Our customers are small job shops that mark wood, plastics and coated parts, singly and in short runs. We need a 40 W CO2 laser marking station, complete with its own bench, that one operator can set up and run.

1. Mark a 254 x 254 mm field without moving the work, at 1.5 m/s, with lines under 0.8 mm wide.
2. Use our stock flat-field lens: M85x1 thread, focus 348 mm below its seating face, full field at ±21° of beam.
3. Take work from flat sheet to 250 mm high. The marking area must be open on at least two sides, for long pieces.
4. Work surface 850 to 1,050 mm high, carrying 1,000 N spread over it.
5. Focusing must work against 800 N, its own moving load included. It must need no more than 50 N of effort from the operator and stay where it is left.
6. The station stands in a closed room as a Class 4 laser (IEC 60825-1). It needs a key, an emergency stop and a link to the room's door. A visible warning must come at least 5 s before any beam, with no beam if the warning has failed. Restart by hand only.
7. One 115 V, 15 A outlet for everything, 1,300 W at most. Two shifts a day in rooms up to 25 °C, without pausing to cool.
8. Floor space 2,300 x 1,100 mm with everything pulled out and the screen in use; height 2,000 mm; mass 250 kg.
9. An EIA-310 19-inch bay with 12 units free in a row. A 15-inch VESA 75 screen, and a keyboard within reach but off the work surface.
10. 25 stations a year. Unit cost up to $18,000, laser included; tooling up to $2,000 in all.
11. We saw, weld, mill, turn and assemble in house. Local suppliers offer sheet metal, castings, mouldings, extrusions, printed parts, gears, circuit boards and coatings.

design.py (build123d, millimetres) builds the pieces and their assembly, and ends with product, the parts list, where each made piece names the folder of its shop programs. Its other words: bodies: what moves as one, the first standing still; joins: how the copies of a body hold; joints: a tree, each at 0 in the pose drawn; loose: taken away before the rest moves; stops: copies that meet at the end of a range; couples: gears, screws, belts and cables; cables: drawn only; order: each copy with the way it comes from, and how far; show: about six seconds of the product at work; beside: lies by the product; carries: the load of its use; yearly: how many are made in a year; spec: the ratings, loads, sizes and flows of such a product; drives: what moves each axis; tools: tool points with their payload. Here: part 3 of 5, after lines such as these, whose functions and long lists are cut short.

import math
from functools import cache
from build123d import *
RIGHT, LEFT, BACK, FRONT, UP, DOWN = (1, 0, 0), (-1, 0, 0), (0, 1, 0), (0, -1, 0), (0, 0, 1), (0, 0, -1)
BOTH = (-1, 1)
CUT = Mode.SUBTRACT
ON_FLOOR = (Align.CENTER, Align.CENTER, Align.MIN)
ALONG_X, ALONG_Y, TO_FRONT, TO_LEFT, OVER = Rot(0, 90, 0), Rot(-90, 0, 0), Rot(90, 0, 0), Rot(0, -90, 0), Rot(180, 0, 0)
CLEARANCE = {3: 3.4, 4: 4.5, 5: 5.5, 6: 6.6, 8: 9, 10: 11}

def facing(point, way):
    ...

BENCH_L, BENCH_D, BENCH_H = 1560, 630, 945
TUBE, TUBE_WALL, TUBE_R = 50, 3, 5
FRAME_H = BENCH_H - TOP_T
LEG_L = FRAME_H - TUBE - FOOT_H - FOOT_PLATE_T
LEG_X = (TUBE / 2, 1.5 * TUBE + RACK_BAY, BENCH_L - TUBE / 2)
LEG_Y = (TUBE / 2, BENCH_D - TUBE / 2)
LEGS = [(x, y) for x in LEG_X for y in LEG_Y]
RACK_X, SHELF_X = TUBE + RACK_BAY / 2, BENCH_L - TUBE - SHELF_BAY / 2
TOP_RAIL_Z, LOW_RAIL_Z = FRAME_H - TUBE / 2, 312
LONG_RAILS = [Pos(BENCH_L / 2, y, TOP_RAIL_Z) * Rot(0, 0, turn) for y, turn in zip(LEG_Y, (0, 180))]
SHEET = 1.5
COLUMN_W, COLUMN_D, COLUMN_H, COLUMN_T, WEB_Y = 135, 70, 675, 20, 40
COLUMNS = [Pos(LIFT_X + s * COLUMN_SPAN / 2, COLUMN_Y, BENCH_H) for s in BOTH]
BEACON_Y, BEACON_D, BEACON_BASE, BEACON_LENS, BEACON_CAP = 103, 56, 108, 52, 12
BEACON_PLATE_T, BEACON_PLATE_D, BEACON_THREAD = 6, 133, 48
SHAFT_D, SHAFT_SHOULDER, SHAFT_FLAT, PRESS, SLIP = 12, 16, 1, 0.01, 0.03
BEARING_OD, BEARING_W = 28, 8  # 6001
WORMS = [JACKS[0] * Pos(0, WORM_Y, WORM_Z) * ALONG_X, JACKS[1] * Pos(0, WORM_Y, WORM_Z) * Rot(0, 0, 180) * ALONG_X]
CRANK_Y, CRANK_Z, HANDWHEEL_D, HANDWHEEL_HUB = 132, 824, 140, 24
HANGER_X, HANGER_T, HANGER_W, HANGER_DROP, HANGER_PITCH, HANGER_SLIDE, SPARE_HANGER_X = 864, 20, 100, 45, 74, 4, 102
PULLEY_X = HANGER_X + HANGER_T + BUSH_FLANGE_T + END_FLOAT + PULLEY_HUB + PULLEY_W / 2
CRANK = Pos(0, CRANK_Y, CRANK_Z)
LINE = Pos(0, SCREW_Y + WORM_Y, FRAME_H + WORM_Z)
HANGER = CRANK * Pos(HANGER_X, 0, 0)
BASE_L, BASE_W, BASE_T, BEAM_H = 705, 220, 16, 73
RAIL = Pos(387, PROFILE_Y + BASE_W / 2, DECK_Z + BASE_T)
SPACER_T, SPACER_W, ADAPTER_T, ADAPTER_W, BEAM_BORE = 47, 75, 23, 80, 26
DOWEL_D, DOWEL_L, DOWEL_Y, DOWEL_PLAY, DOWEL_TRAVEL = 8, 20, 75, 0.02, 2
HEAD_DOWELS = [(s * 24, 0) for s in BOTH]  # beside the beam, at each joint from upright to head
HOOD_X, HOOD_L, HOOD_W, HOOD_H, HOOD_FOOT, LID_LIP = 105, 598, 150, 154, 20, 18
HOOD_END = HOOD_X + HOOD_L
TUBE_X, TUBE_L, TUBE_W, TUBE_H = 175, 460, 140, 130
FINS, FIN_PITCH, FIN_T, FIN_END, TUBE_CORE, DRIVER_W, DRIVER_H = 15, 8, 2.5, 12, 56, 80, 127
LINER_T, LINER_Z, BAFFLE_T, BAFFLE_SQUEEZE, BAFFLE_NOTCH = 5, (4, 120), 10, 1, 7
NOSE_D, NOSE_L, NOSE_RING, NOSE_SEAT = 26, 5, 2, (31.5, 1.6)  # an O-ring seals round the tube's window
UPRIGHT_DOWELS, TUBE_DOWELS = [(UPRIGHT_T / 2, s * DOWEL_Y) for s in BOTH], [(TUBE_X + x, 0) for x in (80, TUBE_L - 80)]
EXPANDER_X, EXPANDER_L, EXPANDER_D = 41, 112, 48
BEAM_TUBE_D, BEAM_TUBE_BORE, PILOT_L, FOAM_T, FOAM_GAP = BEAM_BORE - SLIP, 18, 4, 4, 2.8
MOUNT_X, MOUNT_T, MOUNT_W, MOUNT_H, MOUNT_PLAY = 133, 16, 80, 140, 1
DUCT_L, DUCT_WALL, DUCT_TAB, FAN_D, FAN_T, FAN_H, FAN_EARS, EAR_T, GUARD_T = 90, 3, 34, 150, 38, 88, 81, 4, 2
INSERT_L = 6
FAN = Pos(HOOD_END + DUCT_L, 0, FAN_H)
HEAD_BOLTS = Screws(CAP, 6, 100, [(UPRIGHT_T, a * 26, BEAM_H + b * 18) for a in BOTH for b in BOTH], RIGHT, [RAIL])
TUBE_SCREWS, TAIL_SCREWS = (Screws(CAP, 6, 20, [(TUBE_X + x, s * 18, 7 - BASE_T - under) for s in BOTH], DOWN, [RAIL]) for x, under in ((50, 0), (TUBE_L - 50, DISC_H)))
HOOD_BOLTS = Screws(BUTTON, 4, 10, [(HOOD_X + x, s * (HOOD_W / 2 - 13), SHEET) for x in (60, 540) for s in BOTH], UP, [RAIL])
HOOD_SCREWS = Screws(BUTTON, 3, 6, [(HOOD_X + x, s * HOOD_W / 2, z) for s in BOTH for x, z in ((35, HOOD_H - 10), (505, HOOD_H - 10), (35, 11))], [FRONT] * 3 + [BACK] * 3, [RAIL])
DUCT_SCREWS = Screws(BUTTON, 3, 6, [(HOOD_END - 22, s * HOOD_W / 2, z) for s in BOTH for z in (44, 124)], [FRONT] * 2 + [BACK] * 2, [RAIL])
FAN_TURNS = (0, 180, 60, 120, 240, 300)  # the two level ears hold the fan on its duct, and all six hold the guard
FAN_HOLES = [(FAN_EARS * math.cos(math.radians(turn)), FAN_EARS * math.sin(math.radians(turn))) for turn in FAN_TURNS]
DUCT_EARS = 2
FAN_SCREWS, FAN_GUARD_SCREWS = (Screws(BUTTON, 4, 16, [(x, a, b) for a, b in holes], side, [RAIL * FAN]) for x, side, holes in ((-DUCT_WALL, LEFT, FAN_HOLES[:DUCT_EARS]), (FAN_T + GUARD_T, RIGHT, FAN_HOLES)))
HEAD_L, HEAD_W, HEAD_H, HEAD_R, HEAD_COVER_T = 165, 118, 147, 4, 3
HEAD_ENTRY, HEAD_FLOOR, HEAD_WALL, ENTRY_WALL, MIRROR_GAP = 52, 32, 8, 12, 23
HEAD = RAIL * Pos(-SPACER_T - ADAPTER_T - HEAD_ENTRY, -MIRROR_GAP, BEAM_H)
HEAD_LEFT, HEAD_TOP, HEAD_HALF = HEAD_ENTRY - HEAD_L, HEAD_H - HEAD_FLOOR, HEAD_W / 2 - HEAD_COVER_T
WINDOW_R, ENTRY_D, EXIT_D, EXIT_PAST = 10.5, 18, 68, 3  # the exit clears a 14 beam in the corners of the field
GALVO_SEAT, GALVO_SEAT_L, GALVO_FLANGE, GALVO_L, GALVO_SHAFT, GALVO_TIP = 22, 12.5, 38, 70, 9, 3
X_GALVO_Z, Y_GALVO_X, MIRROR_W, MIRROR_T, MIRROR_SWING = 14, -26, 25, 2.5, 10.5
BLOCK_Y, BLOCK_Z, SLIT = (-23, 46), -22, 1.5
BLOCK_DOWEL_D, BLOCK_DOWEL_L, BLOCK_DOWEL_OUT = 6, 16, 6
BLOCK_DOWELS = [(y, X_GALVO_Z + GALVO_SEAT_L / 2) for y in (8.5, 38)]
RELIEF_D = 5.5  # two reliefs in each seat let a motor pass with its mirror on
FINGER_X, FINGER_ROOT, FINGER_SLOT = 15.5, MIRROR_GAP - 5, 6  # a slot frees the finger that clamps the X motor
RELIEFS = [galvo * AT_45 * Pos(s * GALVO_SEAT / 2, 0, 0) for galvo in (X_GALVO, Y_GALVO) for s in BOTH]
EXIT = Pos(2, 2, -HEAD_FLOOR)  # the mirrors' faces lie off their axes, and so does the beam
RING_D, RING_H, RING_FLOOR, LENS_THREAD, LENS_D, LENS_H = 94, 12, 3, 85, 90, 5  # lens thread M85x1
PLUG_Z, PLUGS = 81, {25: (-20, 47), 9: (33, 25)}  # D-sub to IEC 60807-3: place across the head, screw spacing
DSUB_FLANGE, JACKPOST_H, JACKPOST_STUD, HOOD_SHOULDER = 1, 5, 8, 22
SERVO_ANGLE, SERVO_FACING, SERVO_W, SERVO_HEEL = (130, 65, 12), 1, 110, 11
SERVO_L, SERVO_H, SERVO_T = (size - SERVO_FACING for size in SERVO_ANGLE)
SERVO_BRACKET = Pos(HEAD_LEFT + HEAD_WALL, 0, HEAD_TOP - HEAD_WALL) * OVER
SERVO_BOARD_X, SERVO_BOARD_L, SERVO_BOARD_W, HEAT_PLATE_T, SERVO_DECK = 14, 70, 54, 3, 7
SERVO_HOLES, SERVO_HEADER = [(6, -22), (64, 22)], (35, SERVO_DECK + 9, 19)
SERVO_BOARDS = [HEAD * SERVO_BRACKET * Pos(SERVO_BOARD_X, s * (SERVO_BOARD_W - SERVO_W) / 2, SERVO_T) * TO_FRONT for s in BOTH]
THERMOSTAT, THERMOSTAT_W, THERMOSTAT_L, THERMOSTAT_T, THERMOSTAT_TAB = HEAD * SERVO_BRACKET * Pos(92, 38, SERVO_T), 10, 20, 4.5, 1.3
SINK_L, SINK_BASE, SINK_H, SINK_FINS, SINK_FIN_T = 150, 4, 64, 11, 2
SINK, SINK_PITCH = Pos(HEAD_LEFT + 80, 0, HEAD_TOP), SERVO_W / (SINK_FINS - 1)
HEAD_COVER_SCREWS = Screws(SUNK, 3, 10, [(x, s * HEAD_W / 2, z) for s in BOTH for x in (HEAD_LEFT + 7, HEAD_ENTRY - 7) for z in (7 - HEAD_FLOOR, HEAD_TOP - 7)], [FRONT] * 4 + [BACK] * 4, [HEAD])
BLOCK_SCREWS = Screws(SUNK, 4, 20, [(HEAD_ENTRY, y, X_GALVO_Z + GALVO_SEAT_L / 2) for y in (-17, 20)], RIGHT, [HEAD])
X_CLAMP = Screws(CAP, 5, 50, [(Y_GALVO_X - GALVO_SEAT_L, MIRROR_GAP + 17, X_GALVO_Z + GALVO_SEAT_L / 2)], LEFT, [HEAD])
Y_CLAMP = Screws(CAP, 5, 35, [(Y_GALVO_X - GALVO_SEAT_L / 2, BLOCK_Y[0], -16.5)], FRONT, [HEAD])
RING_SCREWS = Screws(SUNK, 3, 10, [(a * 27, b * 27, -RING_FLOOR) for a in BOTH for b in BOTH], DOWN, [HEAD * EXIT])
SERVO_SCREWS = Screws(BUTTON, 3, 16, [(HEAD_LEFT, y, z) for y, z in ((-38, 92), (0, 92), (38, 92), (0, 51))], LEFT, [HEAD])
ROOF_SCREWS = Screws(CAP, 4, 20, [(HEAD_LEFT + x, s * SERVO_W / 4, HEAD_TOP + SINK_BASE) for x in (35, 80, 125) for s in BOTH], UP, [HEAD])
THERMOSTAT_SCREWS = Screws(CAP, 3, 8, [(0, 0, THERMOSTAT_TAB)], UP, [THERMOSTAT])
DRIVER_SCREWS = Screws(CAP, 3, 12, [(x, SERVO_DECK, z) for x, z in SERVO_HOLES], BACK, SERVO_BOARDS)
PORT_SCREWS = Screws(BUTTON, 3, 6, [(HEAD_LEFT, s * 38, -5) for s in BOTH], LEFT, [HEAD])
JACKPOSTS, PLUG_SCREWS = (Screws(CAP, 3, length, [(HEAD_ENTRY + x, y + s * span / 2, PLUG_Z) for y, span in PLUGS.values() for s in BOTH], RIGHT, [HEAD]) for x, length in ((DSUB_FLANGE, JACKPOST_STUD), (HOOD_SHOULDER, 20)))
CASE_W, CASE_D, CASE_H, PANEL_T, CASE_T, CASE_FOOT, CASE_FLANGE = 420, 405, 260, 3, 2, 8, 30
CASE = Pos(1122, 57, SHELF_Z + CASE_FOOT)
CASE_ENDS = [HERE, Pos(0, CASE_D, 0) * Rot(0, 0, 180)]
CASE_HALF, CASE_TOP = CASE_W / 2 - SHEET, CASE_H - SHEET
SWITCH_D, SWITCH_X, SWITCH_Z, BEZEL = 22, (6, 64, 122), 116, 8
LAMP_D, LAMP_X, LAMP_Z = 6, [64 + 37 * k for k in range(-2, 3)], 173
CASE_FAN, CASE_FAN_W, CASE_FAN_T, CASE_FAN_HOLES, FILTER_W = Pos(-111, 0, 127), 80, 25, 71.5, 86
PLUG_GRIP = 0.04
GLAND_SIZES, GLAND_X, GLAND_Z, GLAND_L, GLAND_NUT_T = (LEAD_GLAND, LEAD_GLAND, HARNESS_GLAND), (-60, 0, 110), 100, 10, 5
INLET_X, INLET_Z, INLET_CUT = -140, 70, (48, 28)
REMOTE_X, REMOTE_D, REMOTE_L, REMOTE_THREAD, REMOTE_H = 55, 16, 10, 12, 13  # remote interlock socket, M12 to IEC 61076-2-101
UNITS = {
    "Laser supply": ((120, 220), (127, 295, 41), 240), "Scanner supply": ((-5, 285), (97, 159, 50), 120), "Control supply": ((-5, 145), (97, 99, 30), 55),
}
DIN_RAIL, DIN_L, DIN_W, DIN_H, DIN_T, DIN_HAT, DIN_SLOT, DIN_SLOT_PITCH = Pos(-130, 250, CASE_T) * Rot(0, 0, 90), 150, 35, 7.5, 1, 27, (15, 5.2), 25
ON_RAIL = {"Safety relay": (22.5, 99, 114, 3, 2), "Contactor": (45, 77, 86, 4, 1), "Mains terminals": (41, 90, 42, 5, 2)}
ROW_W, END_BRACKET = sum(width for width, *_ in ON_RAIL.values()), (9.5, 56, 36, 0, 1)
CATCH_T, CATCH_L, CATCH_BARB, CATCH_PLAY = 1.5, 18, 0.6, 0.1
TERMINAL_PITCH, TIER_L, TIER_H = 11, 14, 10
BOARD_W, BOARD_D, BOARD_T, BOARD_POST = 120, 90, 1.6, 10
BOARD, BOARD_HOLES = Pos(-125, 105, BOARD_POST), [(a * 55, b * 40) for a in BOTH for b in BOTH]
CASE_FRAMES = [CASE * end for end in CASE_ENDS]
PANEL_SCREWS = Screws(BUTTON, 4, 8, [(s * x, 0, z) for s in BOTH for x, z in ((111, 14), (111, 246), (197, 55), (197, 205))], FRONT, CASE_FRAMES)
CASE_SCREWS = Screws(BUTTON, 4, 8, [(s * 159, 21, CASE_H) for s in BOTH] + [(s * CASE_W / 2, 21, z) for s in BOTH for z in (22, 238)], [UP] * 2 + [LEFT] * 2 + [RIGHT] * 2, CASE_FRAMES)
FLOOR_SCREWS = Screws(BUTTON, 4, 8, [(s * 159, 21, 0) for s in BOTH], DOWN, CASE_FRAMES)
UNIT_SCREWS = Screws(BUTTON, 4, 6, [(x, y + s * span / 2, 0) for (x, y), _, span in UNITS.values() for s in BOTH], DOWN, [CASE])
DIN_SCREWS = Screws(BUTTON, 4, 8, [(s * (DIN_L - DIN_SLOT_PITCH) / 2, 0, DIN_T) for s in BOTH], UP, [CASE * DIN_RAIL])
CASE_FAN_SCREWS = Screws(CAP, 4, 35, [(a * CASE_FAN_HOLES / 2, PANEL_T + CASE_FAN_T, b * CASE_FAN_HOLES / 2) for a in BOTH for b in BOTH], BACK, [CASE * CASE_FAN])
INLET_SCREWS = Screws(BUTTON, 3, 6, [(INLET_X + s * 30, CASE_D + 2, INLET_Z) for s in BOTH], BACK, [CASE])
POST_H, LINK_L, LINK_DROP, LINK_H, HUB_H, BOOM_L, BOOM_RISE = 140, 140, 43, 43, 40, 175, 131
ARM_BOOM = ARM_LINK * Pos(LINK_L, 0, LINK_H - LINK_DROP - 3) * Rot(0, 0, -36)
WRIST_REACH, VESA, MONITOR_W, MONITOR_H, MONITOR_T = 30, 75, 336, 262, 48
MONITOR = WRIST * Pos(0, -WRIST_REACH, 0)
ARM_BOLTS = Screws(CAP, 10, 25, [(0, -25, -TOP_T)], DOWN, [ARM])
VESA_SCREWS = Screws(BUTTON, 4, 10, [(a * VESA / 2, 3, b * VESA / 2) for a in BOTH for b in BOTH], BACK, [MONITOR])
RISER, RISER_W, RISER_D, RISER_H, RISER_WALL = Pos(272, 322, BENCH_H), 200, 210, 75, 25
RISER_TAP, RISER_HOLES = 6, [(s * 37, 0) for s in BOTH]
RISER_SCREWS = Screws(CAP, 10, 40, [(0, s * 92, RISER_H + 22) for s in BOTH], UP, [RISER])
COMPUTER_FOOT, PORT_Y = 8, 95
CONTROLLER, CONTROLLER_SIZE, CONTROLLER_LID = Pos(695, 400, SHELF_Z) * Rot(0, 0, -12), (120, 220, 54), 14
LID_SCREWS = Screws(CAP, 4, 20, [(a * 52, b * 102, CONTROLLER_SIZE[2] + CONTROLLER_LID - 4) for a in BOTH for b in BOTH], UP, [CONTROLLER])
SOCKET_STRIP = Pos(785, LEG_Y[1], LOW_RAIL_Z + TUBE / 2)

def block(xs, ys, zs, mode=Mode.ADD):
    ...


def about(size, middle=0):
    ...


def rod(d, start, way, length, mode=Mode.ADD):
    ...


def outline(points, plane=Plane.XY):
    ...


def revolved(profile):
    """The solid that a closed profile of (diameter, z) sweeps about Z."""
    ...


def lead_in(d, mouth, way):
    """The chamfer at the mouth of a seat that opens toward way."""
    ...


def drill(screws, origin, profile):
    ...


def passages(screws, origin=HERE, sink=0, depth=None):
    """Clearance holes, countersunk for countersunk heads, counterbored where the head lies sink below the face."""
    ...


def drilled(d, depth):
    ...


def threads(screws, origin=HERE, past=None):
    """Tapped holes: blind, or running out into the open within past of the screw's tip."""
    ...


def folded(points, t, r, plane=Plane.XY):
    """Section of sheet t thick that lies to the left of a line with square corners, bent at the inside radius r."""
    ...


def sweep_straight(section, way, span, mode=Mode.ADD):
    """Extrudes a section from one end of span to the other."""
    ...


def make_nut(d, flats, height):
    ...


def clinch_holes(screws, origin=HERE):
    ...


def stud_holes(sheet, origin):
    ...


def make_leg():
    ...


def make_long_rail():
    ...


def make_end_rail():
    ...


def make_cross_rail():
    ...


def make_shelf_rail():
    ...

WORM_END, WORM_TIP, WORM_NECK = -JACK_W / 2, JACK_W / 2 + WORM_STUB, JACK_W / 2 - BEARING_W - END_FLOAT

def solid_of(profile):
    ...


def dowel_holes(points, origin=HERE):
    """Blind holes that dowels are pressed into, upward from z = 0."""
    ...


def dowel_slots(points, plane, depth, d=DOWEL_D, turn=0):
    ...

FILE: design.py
@cache
def make_laser_tube():
    with BuildPart() as laser:
        block((0, TUBE_L), about(TUBE_CORE), (0, TUBE_H))
        for k in range(1, FINS + 1):
            block((FIN_END, TUBE_L - FIN_END), about(TUBE_W), about(FIN_T, FIN_PITCH * k))
        block((FIN_END, TUBE_L - FIN_END), about(DRIVER_W), (FIN_PITCH * FINS, DRIVER_H))  # RF driver and control board
        rod(NOSE_D, (0, 0, BEAM_H), LEFT, NOSE_L)
        rod(10, (-NOSE_L, 0, BEAM_H), RIGHT, 12, CUT)
        for z in (60, 100):
            block((TUBE_L, TUBE_L + 8), about(32), about(14, z))
        for screws in (TUBE_SCREWS, TAIL_SCREWS):
            threads(screws, Pos(TUBE_X, 0, 0), past=2)
        dowel_holes(TUBE_DOWELS, Pos(TUBE_X, 0, 0))
    return laser.part


HOOD_SLITS, HOOD_SLIT_Z, HOOD_SLIT_H = [(5, 30), (39, 52)], 7.5, 3


def hood_side(s, slits=()):
    with BuildPart() as side:
        line = [(s * (HOOD_W / 2 - HOOD_FOOT), 0), (s * HOOD_W / 2, 0), (s * HOOD_W / 2, HOOD_H)]
        sweep_straight(folded(line[::s], SHEET, SHEET, Plane.YZ), RIGHT, (0, HOOD_L))
        for screws in (HOOD_BOLTS, HOOD_SCREWS, DUCT_SCREWS):
            passages(screws, Pos(HOOD_X, 0, 0))
        for span in slits:
            block(span, (s * HOOD_HALF, s * HOOD_W / 2), about(HOOD_SLIT_H, HOOD_SLIT_Z), CUT)
    return side.part


@cache
def make_hood_front():
    return hood_side(-1, HOOD_SLITS)


@cache
def make_hood_back():
    return hood_side(1)


HOOD_HALF = HOOD_W / 2 - SHEET
LID_VENTS, LID_VENT = [14 * k for k in range(1, 6)], (120, 8)  # with the end wall's, the inlets are as large as the fan's bore


@cache
def make_hood_lid():
    with BuildPart() as lid:
        sweep_straight(folded([(HOOD_HALF, -LID_LIP), (HOOD_HALF, 0), (-HOOD_HALF, 0), (-HOOD_HALF, -LID_LIP)], SHEET, SHEET, Plane.YZ), RIGHT, (0, HOOD_L))
        clinch_holes(HOOD_SCREWS, Pos(HOOD_X, 0, HOOD_H))
        with BuildSketch():
            with Locations(*[(x, 0) for x in LID_VENTS]):
                SlotOverall(*LID_VENT, rotation=90)
        extrude(amount=-SHEET, mode=CUT)
    return lid.part


@cache
def make_hood_liner():
    with BuildPart() as liner:
        block(about(TUBE_L - 2 * FIN_END), about(LINER_T), LINER_Z)
    return liner.part


@cache
def make_hood_baffle():
    half, top = HOOD_HALF - SHEET, HOOD_H - SHEET
    fin, driver, core = (z - BAFFLE_SQUEEZE for z in (FIN_PITCH * FINS + FIN_T / 2, DRIVER_H, TUBE_H))
    side = [(TUBE_CORE / 2, core), (TUBE_CORE / 2, driver), (DRIVER_W / 2, driver), (DRIVER_W / 2, fin), (half, fin), (half, top - SHEET), (half - SHEET, top)]
    with BuildPart() as baffle:
        with BuildSketch(Plane.YZ):
            Polygon(*side, *[(-y, z) for y, z in side[::-1]], align=None)
            for y, z in ((-END_LEAD_Y, END_LEAD_Z), (0, TUBE_H + 1.5), (END_LEAD_Y, END_LEAD_Z)):  # it drops over the leads
                with Locations((y, z)):
                    Circle(BAFFLE_NOTCH / 2, mode=CUT)
                    Rectangle(BAFFLE_NOTCH, z - fin, align=(Align.CENTER, Align.MAX), mode=CUT)
        extrude(amount=BAFFLE_T / 2, both=True)
    return baffle.part


END_WALL_Z, END_LEAD_Y, END_LEAD_Z, GROMMET_D, LEAD_SLIT = 2 * SHEET + 0.5, 48, 128, 14, 8
VENT_ROWS, VENT_H, END_GAP = [12 * k for k in range(1, 12)], 10, 11  # the fan's air comes in through the slots and over the wall


@cache
def make_hood_end():
    with BuildPart() as end:
        sweep_straight(folded([(45, HOOD_HALF), (0, HOOD_HALF), (0, -HOOD_HALF), (45, -HOOD_HALF)], SHEET, SHEET), UP, (END_WALL_Z, HOOD_H - LID_LIP - 0.5))
        block((0, SHEET), about(HOOD_W - 12), (END_WALL_Z, HOOD_H - SHEET - END_GAP))
        with BuildSketch(Plane.YZ):
            with Locations((0, BEAM_H)):
                Circle(EXPANDER_D / 2 + MOUNT_PLAY + 0.5)
            with Locations(*[(s * 46.5, z) for s in BOTH for z in VENT_ROWS if z < END_LEAD_Z - GROMMET_D]):
                RectangleRounded(37, VENT_H, 2)
            with Locations(*[(0, z) for z in VENT_ROWS if abs(z - BEAM_H) > EXPANDER_D / 2 + VENT_H]):
                RectangleRounded(50, VENT_H, 2)
            with Locations(*[(s * END_LEAD_Y, END_LEAD_Z) for s in BOTH]):
                Circle(GROMMET_D / 2)
                Rectangle(LEAD_SLIT, HOOD_H - END_LEAD_Z, align=(Align.CENTER, Align.MIN))  # the leads drop in from above
        extrude(amount=SHEET, mode=CUT)
        clinch_holes(HOOD_SCREWS, Pos(HOOD_X, 0, 0))
    return end.part


@cache
def make_grommet():
    bore, lip = GROMMET_D - 5, GROMMET_D + 3
    with BuildPart() as grommet:
        add(revolved([(bore, -2), (lip, -2), (lip, 0), (GROMMET_D, 0), (GROMMET_D, SHEET), (lip, SHEET), (GROMMET_D - 1, SHEET + 2), (bore, SHEET + 2)]))
    return grommet.part


def duct_body(wall):
    square = Plane.YZ * Pos(0, HOOD_H / 2) * RectangleRounded(HOOD_W - 2 * wall, HOOD_H - 2 * wall, 6 - wall, mode=Mode.PRIVATE).face()
    corners = [(v.Y, v.Z - HOOD_H / 2) for v in square.vertices()]
    turns = sorted(math.degrees(math.atan2(z, y)) for y, z in corners)
    turns = [45 + 90 * (t // 90) + math.copysign(25, t % 90 - 45) for t in turns]
    mouth = Plane(origin=(DUCT_L, 0, FAN_H), x_dir=BACK, z_dir=RIGHT)
    circle = Wire([Edge.make_circle(FAN_D / 2 - wall, mouth, a, b) for a, b in zip(turns, turns[1:] + [turns[0] + 360])])
    return Solid.make_loft([square.outer_wire(), circle], ruled=True)


def make_duct_bodies():
    return duct_body(0), duct_body(DUCT_WALL)


@cache
def make_duct():
    origin, (outside, inside) = Pos(HOOD_END, 0, 0), make_duct_bodies()
    with BuildPart() as duct:
        add(outside)
        with BuildSketch(Plane.YZ.offset(DUCT_L)):
            with Locations((0, FAN_H)):
                for hole in FAN_HOLES[:DUCT_EARS]:
                    SlotCenterPoint(Vector(hole) * 0.9, hole, 12)
        extrude(amount=-DUCT_WALL)
        add(inside, mode=CUT)
        for s in BOTH:
            block((-DUCT_TAB, 5), (s * HOOD_HALF, s * (HOOD_HALF - INSERT_L)), (34, HOOD_H - LID_LIP - 2))
        drill(DUCT_SCREWS, origin, [(0, 0), (DUCT_SCREWS.d + 1, 0), (DUCT_SCREWS.d + 1, -INSERT_L - 2), (0, -INSERT_L - 2)])
        passages(FAN_SCREWS, FAN.inverse() * origin)
    return duct.part


@cache
def make_fan_frame():
    with BuildPart() as frame:
        add(revolved([(FAN_D - 8, 0), (FAN_D, 0), (FAN_D, 4), (FAN_D - 4, 5), (FAN_D - 4, FAN_T - 5), (FAN_D, FAN_T - 4), (FAN_D, FAN_T), (FAN_D - 8, FAN_T)]))
        for z in (0, FAN_T - EAR_T):
            with BuildSketch(Plane.XY.offset(z)):
                with PolarLocations(FAN_EARS - 2, len(FAN_TURNS), 90):
                    SlotCenterToCenter(4, 12.5)
            extrude(amount=EAR_T)
        with BuildSketch():  # a rib on each side of the nuts joins the ears
            with PolarLocations(FAN_D / 2 - 1, len(FAN_TURNS), 90):
                with GridLocations(0, 11, 1, 2):
                    Rectangle(5.5, 1.5)
        extrude(amount=FAN_T)
        with BuildSketch():
            Circle(28)
            with PolarLocations(49, 4, 45):
                Rectangle(47, 6)
        extrude(amount=4)
        Cylinder(20, 26, align=ON_FLOOR)
        with PolarLocations(FAN_EARS, len(FAN_TURNS), 90):
            Cylinder(CLEARANCE[4] / 2, FAN_T, align=ON_FLOOR, mode=CUT)
    return frame.part


@cache
def make_fan_rotor():
    with BuildPart() as rotor:
        add(revolved([(40.1, 6), (58, 6), (58, 33), (50, 36), (0, 36), (0, 26.1), (40.1, 26.1)]))
        for k in range(5):
            with Locations(Rot(0, 0, 72 * k) * Pos(46, 0, 20) * Rot(40, 0, 0)):
                Box(44, 38, 1.5)
    return rotor.part


@cache
def make_fan_guard():
    with BuildPart() as guard:
        with BuildSketch():
            for radius in range(68, 0, -8):
                Circle(radius + 1)
                Circle(radius - 1, mode=CUT)
            with PolarLocations(0, len(FAN_TURNS) // 2, 90):
                Rectangle(2 * FAN_EARS - 4, 2)
            with PolarLocations(FAN_EARS, len(FAN_TURNS), 90):
                Circle(4.5)
                Circle(CLEARANCE[4] / 2, mode=CUT)
        extrude(amount=GUARD_T)
    return guard.part


# Scan head


def plug_cutout(span):
    return span - 4.5, 11.5


@cache
def make_head_housing():
    with BuildPart() as housing:
        with BuildSketch(Plane.XZ):
            with Locations((HEAD_LEFT, -HEAD_FLOOR)):
                RectangleRounded(HEAD_L, HEAD_H, HEAD_R, align=Align.MIN)
            with Locations((HEAD_LEFT + HEAD_WALL, HEAD_WALL - HEAD_FLOOR)):
                RectangleRounded(HEAD_L - HEAD_WALL - ENTRY_WALL, HEAD_H - 2 * HEAD_WALL, WINDOW_R, align=Align.MIN, mode=CUT)
        extrude(amount=HEAD_HALF, both=True)
        rod(EXIT_D, EXIT.position, UP, HEAD_WALL + EXIT_PAST, CUT)
        rod(ENTRY_D, (HEAD_ENTRY, MIRROR_GAP, 0), LEFT, ENTRY_WALL, CUT)
        rod(BEAM_BORE, (HEAD_ENTRY, MIRROR_GAP, 0), LEFT, PILOT_L, CUT)
        lead_in(BEAM_BORE, (HEAD_ENTRY, MIRROR_GAP, 0), RIGHT)
        with BuildSketch(Plane.YZ.offset(HEAD_ENTRY)):
            for y, span in PLUGS.values():
                with Locations((y, PLUG_Z)):
                    RectangleRounded(*plug_cutout(span), 3)
        extrude(amount=-ENTRY_WALL, mode=CUT)
        for y, z in HEAD_DOWELS:
            rod(DOWEL_D - PRESS, (HEAD_ENTRY, MIRROR_GAP + y, z), LEFT, ENTRY_WALL, CUT)
        rod(BLOCK_DOWEL_D + DOWEL_PLAY, (HEAD_ENTRY, *BLOCK_DOWELS[0]), LEFT, ENTRY_WALL, CUT)
        dowel_slots(BLOCK_DOWELS[1:], Plane.YZ.offset(HEAD_ENTRY), -ENTRY_WALL, BLOCK_DOWEL_D)
        threads(HEAD_BOLTS, RAIL.inverse() * HEAD, past=12)
        threads(HEAD_COVER_SCREWS)
        threads(RING_SCREWS, EXIT.inverse(), past=6)
        for screws in (PORT_SCREWS, JACKPOSTS):
            threads(screws, past=6)
        passages(BLOCK_SCREWS)
        for screws in (SERVO_SCREWS, ROOF_SCREWS):
            passages(screws, depth=HEAD_WALL + SINK_BASE + 4)
    return housing.part


@cache
def make_head_cover():
    with BuildPart() as cover:
        with BuildSketch(Plane.XZ):
            with Locations((HEAD_LEFT, -HEAD_FLOOR)):
                RectangleRounded(HEAD_L, HEAD_H, HEAD_R, align=Align.MIN)
        extrude(amount=HEAD_COVER_T)
        passages(HEAD_COVER_SCREWS, Pos(0, -HEAD_HALF, 0))
    return cover.part


def finger_slot():
    length = BLOCK_Y[1] + FINGER_SLOT - FINGER_ROOT
    with BuildSketch(mode=Mode.PRIVATE) as slot:
        with Locations((FINGER_X + FINGER_SLOT / 2, FINGER_ROOT + length / 2)):
            SlotOverall(length, FINGER_SLOT, rotation=90)
    return slot.face()


@cache
def make_motor_block(opened=True):
    back, top, wall = Y_GALVO_X - GALVO_SEAT_L, X_GALVO_Z + GALVO_SEAT_L, HEAD_ENTRY - ENTRY_WALL
    with BuildPart() as holder:
        sweep_straight(outline([(back, BLOCK_Z), (Y_GALVO_X, BLOCK_Z), (Y_GALVO_X, X_GALVO_Z), (wall, X_GALVO_Z), (wall, top), (back, top)], Plane.XZ), BACK, BLOCK_Y)
        rod(GALVO_SEAT + 0.02, (0, MIRROR_GAP, X_GALVO_Z), UP, GALVO_SEAT_L, CUT)
        rod(GALVO_SEAT + 0.02, (back, 0, 0), RIGHT, GALVO_SEAT_L, CUT)
        lead_in(GALVO_SEAT + 0.02, (0, MIRROR_GAP, top), UP)
        lead_in(GALVO_SEAT + 0.02, (back, 0, 0), LEFT)
        threads(BLOCK_SCREWS)
        for y, z in BLOCK_DOWELS:
            add(facing((wall, y, z), RIGHT) * revolved(drilled(BLOCK_DOWEL_D - PRESS, BLOCK_DOWEL_L - BLOCK_DOWEL_OUT + 3)), mode=CUT)
        for clamp, depth in ((X_CLAMP, -back), (Y_CLAMP, -BLOCK_Y[0])):
            threads(clamp)
            passages(clamp, depth=depth)
        if opened:
            with Locations(*RELIEFS):
                Cylinder(RELIEF_D / 2, GALVO_SEAT_L, align=ON_FLOOR, mode=CUT)
            block(about(SLIT), (MIRROR_GAP, BLOCK_Y[1]), (X_GALVO_Z, top), CUT)
            block((back, Y_GALVO_X), about(SLIT), (BLOCK_Z, 0), CUT)
            sweep_straight(finger_slot(), UP, (X_GALVO_Z, top), CUT)
    return holder.part


@cache
def make_galvo_stator():
    """Iron sleeve with two coils, bearings and position detector; the mirror end is at z = 0."""
    seat, flange = GALVO_SEAT_L, GALVO_FLANGE
    with BuildPart() as stator:
        add(revolved([(GALVO_SHAFT + 0.06, 0), (GALVO_SEAT - 1, 0), (GALVO_SEAT, 0.5), (GALVO_SEAT, seat), (flange, seat), (flange, seat + 2.5), (33, seat + 2.5), (33, 52), (flange, 52), (flange, GALVO_L - 2), (flange - 4, GALVO_L), (0, GALVO_L), (0, 60.1), (GALVO_SHAFT + 0.06, 60.1), (GALVO_SHAFT + 0.06, 48.1), (13, 48.1), (13, 15.9), (GALVO_SHAFT + 0.06, 15.9)]))
    return stator.part


@cache
def make_galvo_rotor():
    """Magnet between two stub shafts, with the slotted mirror mount."""
    with BuildPart() as rotor:
        add(solid_of([(GALVO_SHAFT, -GALVO_TIP), (GALVO_SHAFT, 16), (12, 16), (12, 48), (GALVO_SHAFT, 48), (GALVO_SHAFT, 60)]))
        block(about(GALVO_SHAFT), about(MIRROR_T), (-GALVO_TIP, -1), CUT)
    return rotor.part


@cache
def make_mirror(length):
    half = MIRROR_W / 2
    side = [(4.5, -1), (half, -8), (half, 3 - length), (half - 4, -1 - length)]
    with BuildPart() as plate:
        sweep_straight(outline(side + [(-x, z) for x, z in side[::-1]], Plane.XZ), BACK, about(MIRROR_T))
    return plate.part


RING_OUTSIDE = [(RING_D, 0), (RING_D, 0.5 - RING_H), (RING_D - 1, -RING_H)]
RING_RELIEF, RING_RELIEF_D = 3, LENS_THREAD + 0.5


@cache
def make_lens_ring():
    with BuildPart() as ring:
        add(revolved([(EXIT_D, 0), *RING_OUTSIDE, (LENS_THREAD, -RING_H), (LENS_THREAD, -RING_FLOOR - RING_RELIEF), (RING_RELIEF_D, -RING_FLOOR - RING_RELIEF), (RING_RELIEF_D, -RING_FLOOR), (EXIT_D, -RING_FLOOR)]))
        passages(RING_SCREWS)
    return ring.part


@cache
def make_lens_cell():
    with BuildPart() as cell:
        add(revolved([(73, 6), (LENS_THREAD, 6), (LENS_THREAD, 0), (LENS_D, 0), (LENS_D, 1 - LENS_H), (LENS_D - 2, -LENS_H), (84, -LENS_H), (74, 2), (76, 2), (76, 5), (73, 5)]))
    return cell.part


@cache
def make_lens():
    with BuildPart() as lens:
        with BuildSketch(Plane.XZ):
            with BuildLine():
                Polyline((0, 2.5), (0, -2))
                RadiusArc((0, -2), (36, 2), -165)
                Polyline((36, 2), (38, 2), (38, 5), (36, 5))
                RadiusArc((36, 5), (0, 2.5), 260)
            make_face()
        revolve(axis=Axis.Z)
    return lens.part


@cache
def make_servo_bracket():
    origin = HEAD * SERVO_BRACKET
    with BuildPart() as bracket:
        with BuildSketch(Plane.XZ) as section:
            Rectangle(SERVO_L, SERVO_T, align=Align.MIN)
            Rectangle(SERVO_T, SERVO_H, align=Align.MIN)
            chamfer(section.vertices().sort_by_distance((0, 0, 0))[0], SERVO_HEEL)  # clears the housing's round corner
        extrude(amount=SERVO_W / 2, both=True)
        for screws in (SERVO_SCREWS, ROOF_SCREWS):
            threads(screws, SERVO_BRACKET, past=4)
        for board in SERVO_BOARDS:
            threads(DRIVER_SCREWS, board.inverse() * origin, past=SERVO_T)
        threads(THERMOSTAT_SCREWS, THERMOSTAT.inverse() * origin, past=SERVO_T)
    return bracket.part


@cache
def make_servo_board():
    """One axis: the output stages lie between heat plate and board."""
    length, (middle, top, header_z) = (0, SERVO_BOARD_L), SERVO_HEADER
    with BuildPart() as board:
        block(length, (0, HEAT_PLATE_T), about(SERVO_BOARD_W))
        block(length, (SERVO_DECK - BOARD_T, SERVO_DECK), about(SERVO_BOARD_W))
        for s in BOTH:
            block(about(20, middle + s * 14), (0, SERVO_DECK), about(16))
            block(about(40, middle), (SERVO_DECK, top), about(8, s * header_z))  # keyed headers
            rod(12.5, (58, SERVO_DECK, s * 7), BACK, 20)  # reservoir capacitors
            block(about(9, 28 + s * 12), (SERVO_DECK, SERVO_DECK + 2), about(9))
        for x, z in SERVO_HOLES:
            rod(7, (x, 0, z), BACK, SERVO_DECK)
        passages(DRIVER_SCREWS)
    return board.part


@cache
def make_thermostat():
    """In a TO-220 case; the origin is the hole in its tab."""
    with BuildPart() as thermostat:
        block((-3, 4), about(THERMOSTAT_W), (0, THERMOSTAT_TAB))
        block((4, THERMOSTAT_L - 3), about(THERMOSTAT_W), (0, THERMOSTAT_T))
        passages(THERMOSTAT_SCREWS)
    return thermostat.part


@cache
def make_heat_sink():
    with BuildPart() as cooler:
        block(about(SINK_L), about((SINK_FINS - 1) * SINK_PITCH + SINK_FIN_T), (0, SINK_BASE))
        for k in range(SINK_FINS):
            block(about(SINK_L), about(SINK_FIN_T, (k - (SINK_FINS - 1) / 2) * SINK_PITCH), (0, SINK_H))
        passages(ROOF_SCREWS, SINK)
    return cooler.part


@cache
def make_dsub_socket(pins):
    span = PLUGS[pins][1]
    with BuildPart() as socket:
        block((0, DSUB_FLANGE), about(span + 6), about(12.5))
        for width, height, reach in ((span - 8.6, 7.9, DSUB_FLANGE + 6), (span - 5.7, 10.7, -4.5), (span - 11, 6, -ENTRY_WALL - 2)):  # front shell, rear shell, contacts
            with BuildSketch(Plane.YZ):
                RectangleRounded(width, height, 2.6)
            extrude(amount=reach)
        for s in BOTH:
            rod(3.1, (0, s * span / 2, 0), RIGHT, DSUB_FLANGE, CUT)
    return socket.part


@cache
def make_jackpost():
    with BuildPart() as post:
        with BuildSketch():
            RegularPolygon(2.4, 6, major_radius=False, rotation=30)
        extrude(amount=JACKPOST_H)
        rod(JACKPOSTS.d, (0, 0, 0), DOWN, JACKPOST_STUD)
        rod(PLUG_SCREWS.d, (0, 0, 0.4), UP, JACKPOST_H, CUT)
    return post.part


@cache
def make_dsub_plug(pins):
    span, seat = PLUGS[pins][1], DSUB_FLANGE + JACKPOST_H
    side = [(seat, span / 2 + 3.5), (HOOD_SHOULDER, span / 2 + 3.5), (HOOD_SHOULDER, span / 2 - 4), (28, span / 2 - 4), (40, 7), (46, 7)]
    with BuildPart() as plug:
        sweep_straight(outline(side + [(x, -y) for x, y in side[::-1]]), UP, about(16))
        with BuildSketch(Plane.YZ.offset(DSUB_FLANGE + 0.5)):
            RectangleRounded(span - 7.2, 9.2, 3.2)
        extrude(amount=JACKPOST_H)
        with BuildSketch(Plane.YZ):
            RectangleRounded(span - 8.1, 8.3, 2.8)
        extrude(amount=seat + 1.5, mode=CUT)
        for s in BOTH:
            rod(CLEARANCE[PLUG_SCREWS.d], (seat, s * span / 2, 0), RIGHT, HOOD_SHOULDER - seat, CUT)
    return plug.part


# Control unit


@cache
def make_case_frame():
    relief, depth = 2 * CASE_T + 0.5, PANEL_T + CASE_FLANGE
    with BuildPart() as frame:
        sweep_straight(folded([(-CASE_HALF, depth), (-CASE_HALF, PANEL_T), (CASE_HALF, PANEL_T), (CASE_HALF, depth)], CASE_T, CASE_T), UP, (CASE_T + relief, CASE_TOP - relief))
        sweep_straight(folded([(depth, CASE_TOP), (PANEL_T, CASE_TOP), (PANEL_T, CASE_T), (depth, CASE_T)], CASE_T, CASE_T, Plane.YZ), RIGHT, about(2 * (CASE_HALF - relief)))
        with BuildSketch(Plane.XZ):
            with Locations((0, CASE_H / 2)):
                RectangleRounded(CASE_W - 50, CASE_H - 54, 8)
        extrude(amount=-depth, mode=CUT)
        for screws in (PANEL_SCREWS, CASE_SCREWS, FLOOR_SCREWS):
            clinch_holes(screws)
    return frame.part


@cache
def make_case_floor():
    half = CASE_HALF - 0.5
    with BuildPart() as floor:
        sweep_straight(folded([(-half, 18), (-half, 0), (half, 0), (half, 18)], CASE_T, CASE_T, Plane.XZ), BACK, about(CASE_D - 80, CASE_D / 2))
        block(about(2 * half - 12), (PANEL_T, CASE_D - PANEL_T), (0, CASE_T))
        for end in CASE_ENDS:
            passages(FLOOR_SCREWS, end)
        passages(UNIT_SCREWS)
        clinch_holes(DIN_SCREWS, DIN_RAIL.inverse())
        for x, y in BOARD_HOLES:
            rod(4.2, BOARD.position + Vector(x, y, 0), DOWN, BOARD_POST, CUT)
        stud_holes("Case floor", CASE)
    return floor.part


@cache
def make_case_cover():
    half = CASE_W / 2
    with BuildPart() as cover:
        sweep_straight(folded([(half, 0), (half, CASE_H), (-half, CASE_H), (-half, 0)], SHEET, SHEET, Plane.XZ), BACK, (0, CASE_D))
        for end in CASE_ENDS:
            passages(CASE_SCREWS, end)
        stud_holes("Case cover", CASE)
    return cover.part


def case_panel():
    with BuildSketch(Plane.XZ, mode=Mode.PRIVATE) as panel:
        RectangleRounded(2 * CASE_HALF - 1, CASE_TOP - 0.5, 2, align=(Align.CENTER, Align.MIN))
    extrude(panel.sketch, amount=-PANEL_T)
    passages(PANEL_SCREWS)


@cache
def make_front_panel():
    with BuildPart() as panel:
        case_panel()
        with BuildSketch(Plane.XZ):
            with Locations(*[(x, SWITCH_Z) for x in SWITCH_X]):
                Circle(SWITCH_D / 2 + 0.25)
            with Locations(*[(x, LAMP_Z) for x in LAMP_X]):
                Circle(CLEARANCE[LAMP_D] / 2)
            with Locations((CASE_FAN.position.X, CASE_FAN.position.Z)):
                Circle(CASE_FAN_W / 2 - 2)
        extrude(amount=-PANEL_T, mode=CUT)
        passages(CASE_FAN_SCREWS, CASE_FAN.inverse())
        stud_holes("Front panel", CASE)
    return panel.part


@cache
def make_rear_panel():
    with BuildPart() as panel:
        case_panel()
        with BuildSketch(Plane.XZ):
            for x, (d, _, _) in zip(GLAND_X, GLAND_SIZES):
                with Locations((-x, GLAND_Z)):
                    Circle(d / 2 + 0.25)
            with Locations((-REMOTE_X, GLAND_Z)):
                Circle(REMOTE_D / 2 + 0.25)
            with Locations((-INLET_X, INLET_Z)):
                RectangleRounded(*INLET_CUT, 2)
            with Locations((0, 185)):
                with GridLocations(12, 0, 21, 1):
                    SlotOverall(60, 5, rotation=90)
        extrude(amount=-PANEL_T, mode=CUT)
        threads(INLET_SCREWS, CASE_ENDS[1], past=0)
        stud_holes("Rear panel", CASE_FRAMES[1])
    return panel.part

def rail_place(name):
    before = list(ON_RAIL)[:list(ON_RAIL).index(name)]
    return DIN_RAIL * Pos(sum(ON_RAIL[other][0] for other in before) + (ON_RAIL[name][0] - ROW_W) / 2, 0, DIN_H)


def clamp_at(size, end, k):
    """Terminal k at one end of what clips on the rail; the outer tier is counted first."""
    width, length, height, poles, tiers = size
    tier, pole = divmod(k, poles)
    return Vector((pole + 0.5) * width / poles - width / 2, end * (length / 2 - (tier + 0.5) * TIER_L), height + 3 - (tiers - tier) * TIER_H)


def terminal(name, end, k):
    if name in ON_RAIL:
        return (rail_place(name) * Pos(clamp_at(ON_RAIL[name], end, k))).position
    (x, y), (width, depth, height), _ = UNITS[name]
    return Vector(x + 6 - width / 2 + TERMINAL_PITCH * k, y + end * (depth - TIER_L) / 2, CASE_T + height + 3 - TIER_H)


@cache
def make_unit(name):
    """A supply, with screw terminals along the top of each end."""
    (x, y), (width, depth, height), _ = UNITS[name]
    with BuildPart() as unit:
        block(about(width), about(depth), (0, height))
        for s in BOTH:
            block(about(width), (s * depth / 2, s * (depth / 2 - TIER_L)), (height - TIER_H, height), CUT)
            for k in range(width // TERMINAL_PITCH):
                rod(6, terminal(name, s, k) - Vector(x, y, CASE_T), DOWN, 3)
        for k in range(2, depth // 12 - 1):
            block(about(width - 16), about(4, 12 * k - depth / 2), (height - 1, height), CUT)
        threads(UNIT_SCREWS, Pos(x, y, CASE_T), past=2)
    return unit.part


@cache
def make_din_rail():
    with BuildPart() as rail:
        hat = [(-DIN_W / 2, DIN_H - DIN_T), (-DIN_HAT / 2, DIN_H - DIN_T), (-DIN_HAT / 2, 0), (DIN_HAT / 2, 0), (DIN_HAT / 2, DIN_H - DIN_T), (DIN_W / 2, DIN_H - DIN_T)]
        sweep_straight(folded(hat, DIN_T, 0.8, Plane.YZ), RIGHT, about(DIN_L))
        with BuildSketch():
            with GridLocations(DIN_SLOT_PITCH, 0, DIN_L // DIN_SLOT_PITCH, 1):
                SlotOverall(*DIN_SLOT)
        extrude(amount=DIN_T, mode=CUT)
    return rail.part


@cache
def make_rail_unit(size):
    """It lies on the rail's two lips, and a sprung catch snaps under each."""
    width, length, height, poles, tiers = size
    edge, under = DIN_W / 2 + CATCH_PLAY, -DIN_T - CATCH_PLAY
    barb = DIN_W / 2 - CATCH_BARB
    with BuildPart() as unit:
        block(about(width), about(length), (0, height))
        for s in BOTH:
            block(about(width), (s * (edge - 1), s * (edge + CATCH_T + 1.5)), (0, CATCH_L), CUT)
            catch = [(edge, CATCH_L), (edge, under), (barb, under), (edge + 0.5, under - 3), (edge + CATCH_T, under - 3), (edge + CATCH_T, CATCH_L)]
            sweep_straight(outline([(s * y, z) for y, z in catch], Plane.YZ), RIGHT, about(min(width, 12)))
            for tier in range(tiers):
                block(about(width), (s * length / 2, s * (length / 2 - (tier + 1) * TIER_L)), (height - (tiers - tier) * TIER_H, height), CUT)
            for k in range(poles * tiers):
                rod(6, clamp_at(size, s, k), DOWN, 3)
    return unit.part


@cache
def make_interlock_board():
    with BuildPart() as board:
        with BuildSketch():
            Rectangle(BOARD_W, BOARD_D)
            with Locations(*BOARD_HOLES):
                Circle(1.6, mode=CUT)
        extrude(amount=BOARD_T)
    return board.part


@cache
def make_switch_body(contacts=(0,)):
    with BuildPart() as body:
        add(solid_of([(SWITCH_D - 3, -42), (SWITCH_D - 3, -14), (SWITCH_D, -14), (SWITCH_D, 0), (29, 0), (29, BEZEL - 1), (27, BEZEL)]))
        for x in contacts:
            for s in BOTH:
                block(about(5, x), about(1, s * 5), (-50, -42))
    return body.part


@cache
def make_key():
    with BuildPart() as key:
        Cylinder(8, 2, align=ON_FLOOR)
        with BuildSketch(Plane.YZ):
            with Locations((0, 13)):
                RectangleRounded(20, 22, 7)
            with Locations((0, 3)):
                Rectangle(8, 4)
            with Locations((0, 18)):
                Circle(2.5, mode=CUT)
        extrude(amount=1, both=True)
        with Locations((0, -10, 18)):  # ring and spare key
            Torus(9, 0.7)
        with BuildSketch(Plane.YZ):
            with Locations((-26, 18)):
                RectangleRounded(20, 20, 7)
            with Locations((-46, 18)):
                RectangleRounded(26, 7, 2)
        extrude(amount=1, both=True)
    return key.part


@cache
def make_button(d, height):
    with BuildPart() as button:
        add(solid_of([(min(d, 22), 0), (min(d, 22), height / 3), (d, height / 3 + 0.5), (d, height)]))
        fillet(button.edges().sort_by(Axis.Z)[-1], height / 3)
    return button.part


@cache
def make_lamp():
    with BuildPart() as lamp:
        add(solid_of([(4, -14), (4, -10), (LAMP_D, -10), (LAMP_D, 0), (8, 0), (8, 1), (5, 1), (5, 2.5), (3, 3.5)]))
    return lamp.part


@cache
def make_case_fan():
    with BuildPart() as fan:
        with BuildSketch(Plane.XZ):
            RectangleRounded(CASE_FAN_W, CASE_FAN_W, 4)
            Circle(CASE_FAN_W / 2 - 2, mode=CUT)
            Circle(16)
        extrude(amount=-CASE_FAN_T)
        for k in range(7):
            with Locations(Rot(0, 360 * k / 7, 0) * Pos(26, CASE_FAN_T / 2, 0) * Rot(50, 0, 0)):
                Box(25, 20, 1)
        passages(CASE_FAN_SCREWS, Pos(0, PANEL_T, 0))
    return fan.part


@cache
def make_fan_filter():
    with BuildPart() as guard:
        with BuildSketch(Plane.XZ):
            RectangleRounded(FILTER_W, FILTER_W, 6)
        extrude(amount=10)
        fillet(guard.faces().sort_by(Axis.Y)[0].edges(), 2)
        block(about(16), (-7, -4), (0, FILTER_W / 2 + 2))  # the cover's catch
        with BuildSketch(Plane.XZ):
            for radius in range(36, 8, -6):
                Circle(radius)
                Circle(radius - 4, mode=CUT)
            with PolarLocations(0, 2, 45, 180):
                Rectangle(80, 3, mode=CUT)
        extrude(amount=10, mode=CUT)
        threads(CASE_FAN_SCREWS, past=1)
    return guard.part


@cache
def make_gland(size):
    """As tightened, with its seal closed on the cable."""
    d, cable_d, flats = size
    with BuildPart() as gland:
        add(revolved([(cable_d, -GLAND_L), (d, -GLAND_L), (d, 0), (flats - 1, 0), (flats - 1, 0.75 * flats), (cable_d + 4, flats), (cable_d, flats)]))
        with BuildSketch():
            RegularPolygon(flats / 2, 6, major_radius=False)
            Circle(cable_d / 2, mode=CUT)
        extrude(amount=4)
    return gland.part


def make_gland_nut(size):
    d, _, flats = size
    return make_nut(d, flats + 2, GLAND_NUT_T)


@cache
def make_remote_socket():
    with BuildPart() as socket:
        add(solid_of([(REMOTE_D, -REMOTE_L), (REMOTE_D, 0), (15, 0), (15, REMOTE_H)]))
        with BuildSketch():
            RegularPolygon(9.5, 6, major_radius=False)
        extrude(amount=3)
        rod(REMOTE_THREAD, (0, 0, REMOTE_H), DOWN, 9, CUT)
    return socket.part


@cache
def make_remote_plug():
    with BuildPart() as plug:
        add(solid_of([(REMOTE_THREAD, -7), (REMOTE_THREAD, 0), (15, 0), (15, 12), (13, 13), (12, 34)]))
    return plug.part


@cache
def make_inlet():
    with BuildPart() as inlet:
        block(about(70), (0, 2), about(34))
        with BuildSketch(Plane.XZ):
            RectangleRounded(INLET_CUT[0] - 1, INLET_CUT[1] - 1, 2)
        extrude(amount=55)
        block((-20, 4), (-15, 2), about(17), CUT)
        passages(INLET_SCREWS, Pos(INLET_X, CASE_D, INLET_Z))
    return inlet.part


@cache
def make_mains_plug():
    with BuildPart() as plug:
        block(about(24), (-15, 2), about(17 + PLUG_GRIP))
        block(about(26), (2, 30), about(20))
        rod(11, (0, 30, 0), BACK, 16)
    return plug.part


@cache
def make_case_foot():
    with BuildPart() as foot:
        add(solid_of([(16.8, -CASE_FOOT), (20, 0)]))
    return foot.part


# Monitor arm and computer


def oval(width, height, plane):
    return plane * Wire.make_ellipse(width / 2, height / 2)


@cache
def make_arm_base():
    rows = [(0, 0, 108, 88), (8, 0, 104, 84), (16, 0, 66, 60), (45, 0, 48, 46), (90, 0, 38, 37), (POST_H, 0, 33, 32)]
    with BuildPart() as base:
        add(Solid.make_loft([oval(w, d, Plane.XY.offset(z)) for z, _, w, d in rows[:2]], ruled=True))
        add(Solid.make_loft([oval(w, d, Plane.XY.offset(z)) for z, _, w, d in [(8, 0, 80, 76), *rows[2:]]]))
        rod(18, (0, 0, POST_H - 5), UP, 35)
        threads(ARM_BOLTS, past=2)
    return base.part


@cache
def make_arm_link():
    with BuildPart() as link:
        with BuildSketch(Plane.XZ):
            with BuildLine():
                ThreePointArc((0, LINK_H), (LINK_L / 2, LINK_H - 14), (LINK_L, LINK_H - LINK_DROP - 4))
                Line((LINK_L, LINK_H - LINK_DROP - 4), (LINK_L, -LINK_DROP))
                ThreePointArc((LINK_L, -LINK_DROP), (LINK_L / 2, -12), (0, 8))
                Line((0, 8), (0, LINK_H))
            make_face()
        extrude(amount=13, both=True)
        rod(40, (0, 0, 0), DOWN, 20, CUT)
        rod(32, (0, 0, 0), UP, LINK_H)
        rod(60, (LINK_L, 0, LINK_H - LINK_DROP - 3), UP, 30, CUT)
        rod(32, (LINK_L, 0, -LINK_DROP), UP, LINK_H - 3)
        rod(18.06, (0, 0, 0), UP, 31, CUT)
        rod(18.06, (LINK_L, 0, LINK_H - LINK_DROP - 3), DOWN, 31, CUT)
    return link.part


@cache
def make_arm_boom():
    with BuildPart() as boom:
        rod(18, (0, 0, 0), DOWN, 30)
        rod(30, (0, 0, 0), UP, 24)
        rod(58, (8, -22, HUB_H), BACK, 44)
        rod(44, (8, -24, HUB_H), BACK, 48)
        with BuildSketch(Plane.XZ):
            with BuildLine():
                ThreePointArc((-6, HUB_H + 22), (70, HUB_H + 108), (BOOM_L, HUB_H + BOOM_RISE + 16))
                Line((BOOM_L, HUB_H + BOOM_RISE + 16), (BOOM_L, HUB_H + BOOM_RISE - 16))
                ThreePointArc((BOOM_L, HUB_H + BOOM_RISE - 16), (90, HUB_H + 76), (28, HUB_H - 10))
                Line((28, HUB_H - 10), (-6, HUB_H + 22))
            make_face()
        extrude(amount=13, both=True)
        wrist = ARM_BOOM.inverse() * MONITOR
        add(wrist * Pos(0, WRIST_REACH, -24) * Solid.make_cylinder(17, 48))
        add(wrist * Pos(-12, 0, -15) * Solid.make_box(24, WRIST_REACH, 30))
        add(wrist * Pos(-45, 0, -45) * Solid.make_box(90, 3, 90))  # VESA 75
        passages(VESA_SCREWS, wrist.inverse())
    return boom.part


@cache
def make_monitor():
    with BuildPart() as monitor:
        with BuildSketch(Plane.XZ.offset(MONITOR_T - 24)):
            RectangleRounded(MONITOR_W, MONITOR_H, 5)
        extrude(amount=24)
        with BuildSketch(Plane.XZ.offset(MONITOR_T - 24)):
            Rectangle(MONITOR_W - 30, MONITOR_H - 30)
        extrude(amount=24 - MONITOR_T, taper=45)
        block(about(304), (-MONITOR_T, 4 - MONITOR_T), about(228), CUT)
        for k in range(4):
            rod(6, (100 + 15 * k, -MONITOR_T, 8.5 - MONITOR_H / 2), FRONT, 1)
        threads(VESA_SCREWS, past=2)
    return monitor.part


@cache
def make_screen():
    with BuildPart() as screen:
        block(about(304), (2 - MONITOR_T, 4 - MONITOR_T), about(228))
    return screen.part


@cache
def make_computer():
    with BuildPart() as tower:
        with BuildSketch(Plane.XZ):
            RectangleRounded(305, 365, 14, align=Align.MIN)
        extrude(amount=-165)
        with BuildSketch(Plane.YZ):
            with Locations((42, 125)):  # grille
                with GridLocations(10, 10, 6, 17):
                    Rectangle(6, 6)
            with Locations((32, 288)):  # upright drive
                Rectangle(16, 126)
            with Locations((PORT_Y, 150)):  # ports
                Rectangle(30, 130)
            with Locations((PORT_Y, 312)):
                Rectangle(30, 44)
            with Locations((PORT_Y, 250)):  # power button
                Circle(8)
        extrude(amount=3, mode=CUT)
        with Locations((152, 82, -COMPUTER_FOOT)):
            with GridLocations(240, 120, 2, 2):
                Cylinder(9, COMPUTER_FOOT, align=ON_FLOOR)
    return tower.part


@cache
def make_keyboard():
    pitch, slope = 19, Pos(0, 0, 13) * Rot(3, 0, 0)
    keys = [(-201 + pitch * k, 20 + pitch * row, 1) for row in range(1, 5) for k in (*range(15), 15.3, 16.3, 17.3, 18.5, 19.5, 20.5, 21.4) if not (15 < k < 18 and row < 3)]
    keys += [(-201 + pitch * k, 122, 1) for k in (0, 2, 3, 4, 5, 6.5, 7.5, 8.5, 9.5, 11, 12, 13, 14, 15.3, 16.3, 17.3)]
    keys += [(-201 + pitch * k, 20, wide) for k, wide in ((0.2, 1.4), (1.6, 1.2), (2.9, 1.2), (6.6, 6), (10.3, 1.2), (11.5, 1.2), (12.7, 1.2), (13.9, 1.2), (15.3, 1), (16.3, 1), (17.3, 1), (19, 2), (20.5, 1), (21.4, 1))]
    with BuildPart() as keyboard:
        sweep_straight(outline([(0, 0), (140, 0), (140, 20.5), (0, 13.2)], Plane.YZ), RIGHT, about(440))
        fillet(keyboard.edges().filter_by(Axis.Z), 6)
        add([slope * Pos(x - (pitch * wide - 4) / 2, y - 7.5, -1) * Solid.make_wedge(pitch * wide - 4, 15, 9, 0, 0, pitch * wide - 4, 9) for x, y, wide in keys])
    return keyboard.part


@cache
def make_mouse():
    rows = [(0, 64, 104), (10, 68, 110), (20, 66, 102), (28, 44, 68), (31, 14, 22)]
    with BuildPart() as mouse:
        add(Solid.make_loft([oval(long, wide, Plane(origin=(0, -z / 4, z), x_dir=BACK, z_dir=UP)) for z, wide, long in rows]))
        rod(20, (-3, 24, 19), RIGHT, 6)
    return mouse.part


def corner_bosses(height):
    for spot in LID_SCREWS.spots:
        rod(11, (spot.position.X, spot.position.Y, 0), UP, height)


@cache
def make_controller_box():
    width, depth, height = CONTROLLER_SIZE
    with BuildPart() as box:
        with BuildSketch():
            RectangleRounded(width, depth + 36, 6)
            with GridLocations(70, depth + 20, 2, 2):
                Circle(2.5, mode=CUT)
        extrude(amount=3)
        with BuildSketch():
            RectangleRounded(width, depth, 6)
        extrude(amount=height)
        block(about(width - 8), about(depth - 8), (12, height), CUT)
        corner_bosses(height)
        threads(LID_SCREWS, past=2)
        for s in BOTH:
            for y in (-60, 0, 60):
                block((s * width / 2, s * (width / 2 + 14)), about(30, y), about(14, 30))
    return box.part


@cache
def make_controller_lid():
    width, depth, height = CONTROLLER_SIZE
    with BuildPart() as lid:
        with BuildSketch():
            RectangleRounded(width, depth, 6)
        extrude(amount=CONTROLLER_LID)
        block(about(width - 8), about(depth - 8), (0, CONTROLLER_LID - 3), CUT)
        corner_bosses(CONTROLLER_LID)
        passages(LID_SCREWS, Pos(0, 0, height), sink=4)
    return lid.part


@cache
def make_controller_card():
    with BuildPart() as card:
        block(about(100), about(180), (0, BOARD_T))
        for y, size in ((-50, 24), (0, 16), (50, 20)):
            block(about(size), about(size, y), (BOARD_T, 4))
    return card.part


STRIP_OUTLETS, STRIP_TOP, PLUG_L = (-105, -65, -25), 36, 42


@cache
def make_socket_strip():
    with BuildPart() as strip:
        block(about(255), about(44), (0, 36))
        fillet(strip.edges().filter_by(Axis.X).group_by(Axis.Z)[-1], 8)
        block(about(26, 95), about(14), (36, 39))
        for x in STRIP_OUTLETS:
            block(about(13, x), about(6), (22, 36), CUT)
    return strip.part


@cache
def make_wall_plug():
    with BuildPart() as plug:
        block(about(13), about(6 + PLUG_GRIP), (-13, 0))
        add(solid_of([(26, 0), (26, 16), (12, 30), (10, PLUG_L)]))
    return plug.part


@cache
def make_pedal():
    with BuildPart() as pedal:
        sweep_straight(outline([(-65, 0), (65, 0), (65, 30), (35, 30), (35, 26), (-65, 14)], Plane.YZ), RIGHT, about(76))
        fillet(pedal.edges().filter_by(Axis.Z), 4)
        sweep_straight(outline([(-65, 4), (25, 4), (-65, 8)], Plane.YZ), RIGHT, about(76), CUT)
    return pedal.part


@cache
def make_riser():
    with BuildPart() as riser:
        block(about(RISER_W), about(RISER_D), (0, RISER_H))
        with BuildSketch():  # hollowed from below
            RectangleRounded(RISER_W - RISER_WALL, RISER_D - 2 * RISER_WALL, 16)
        extrude(amount=RISER_H - 20, mode=CUT)
        threads(RISER_SCREWS)
        for x, y in RISER_HOLES:
            rod(RISER_TAP, (x, y, RISER_H), DOWN, RISER_H, CUT)
    return riser.part


def on_worms(z):
    return [worm * Pos(0, 0, z) for worm in WORMS]


WORM_BEARINGS = on_worms(-WORM_NECK - BEARING_W) + on_worms(WORM_NECK)
BUSHES = [HANGER * TO_LEFT, HANGER * Pos(HANGER_T, 0, 0) * ALONG_X]
BELT = Location(Plane(origin=(PULLEY_X, CRANK_Y, CRANK_Z), x_dir=LINE.position - CRANK.position, z_dir=RIGHT))
SWITCHES = [CASE * Pos(x, 0, SWITCH_Z) * TO_FRONT for x in SWITCH_X]
LAMPS = [CASE * Pos(x, 0, LAMP_Z) * TO_FRONT for x in LAMP_X]
GLANDS = [CASE * Pos(x, CASE_D, GLAND_Z) * ALONG_Y for x in GLAND_X]
INLET, REMOTE = CASE * Pos(INLET_X, CASE_D, INLET_Z), CASE * Pos(REMOTE_X, CASE_D, GLAND_Z) * ALONG_Y
DSUB = {pins: HEAD * Pos(HEAD_ENTRY, y, PLUG_Z) for pins, (y, _) in PLUGS.items()}
LENS = HEAD * EXIT * Pos(0, 0, -RING_H)
MAINS_PLUGS = [*(SOCKET_STRIP * Pos(x, 0, STRIP_TOP) for x in STRIP_OUTLETS), Pos(1050, 700, 13) * ALONG_X]
BEACON = COLUMNS[0] * Pos(0, BEACON_Y, COLUMN_H + BEACON_PLATE_T)
HOOD_NUTS = [place * Pos(0, 0, -2 * SHEET) * OVER for place in HOOD_SCREWS.places]
CASE_NUTS = [frame * spot * Pos(0, 0, -t - CASE_T) * OVER for frame in CASE_FRAMES for screws, t in ((PANEL_SCREWS, PANEL_T), (CASE_SCREWS, SHEET), (FLOOR_SCREWS, CASE_T)) for spot in screws.spots]
FRAME_NUTS = len(CASE_NUTS) // 2
DIN_NUTS = [place * Pos(0, 0, -DIN_T - CASE_T) * OVER for place in DIN_SCREWS.places]


def unit_place(name):
    return CASE * Pos(*UNITS[name][0], CASE_T)


if __name__ == "__main__":
    assembly = Compound(children=[
        *[Pos(x, y, FRAME_H - TUBE - LEG_L / 2) * make_leg() for x, y in LEGS],  # Leg
        *[place * make_long_rail() for place in LONG_RAILS],  # Long rail
        *[Pos(x, BENCH_D / 2, TOP_RAIL_Z) * Rot(0, 0, turn) * make_end_rail() for x, turn in ((LEG_X[0], -90), (LEG_X[2], 90))],  # End rail
        *[Pos(x, BENCH_D / 2, z) * Rot(0, 0, 90) * make_cross_rail() for x, z in [*((x, LOW_RAIL_Z) for x in LEG_X), (LEG_X[1], TOP_RAIL_Z)]],  # Cross rail
        *[Pos(SHELF_X, y, LOW_RAIL_Z) * make_shelf_rail() for y in LEG_Y],  # Shelf rail
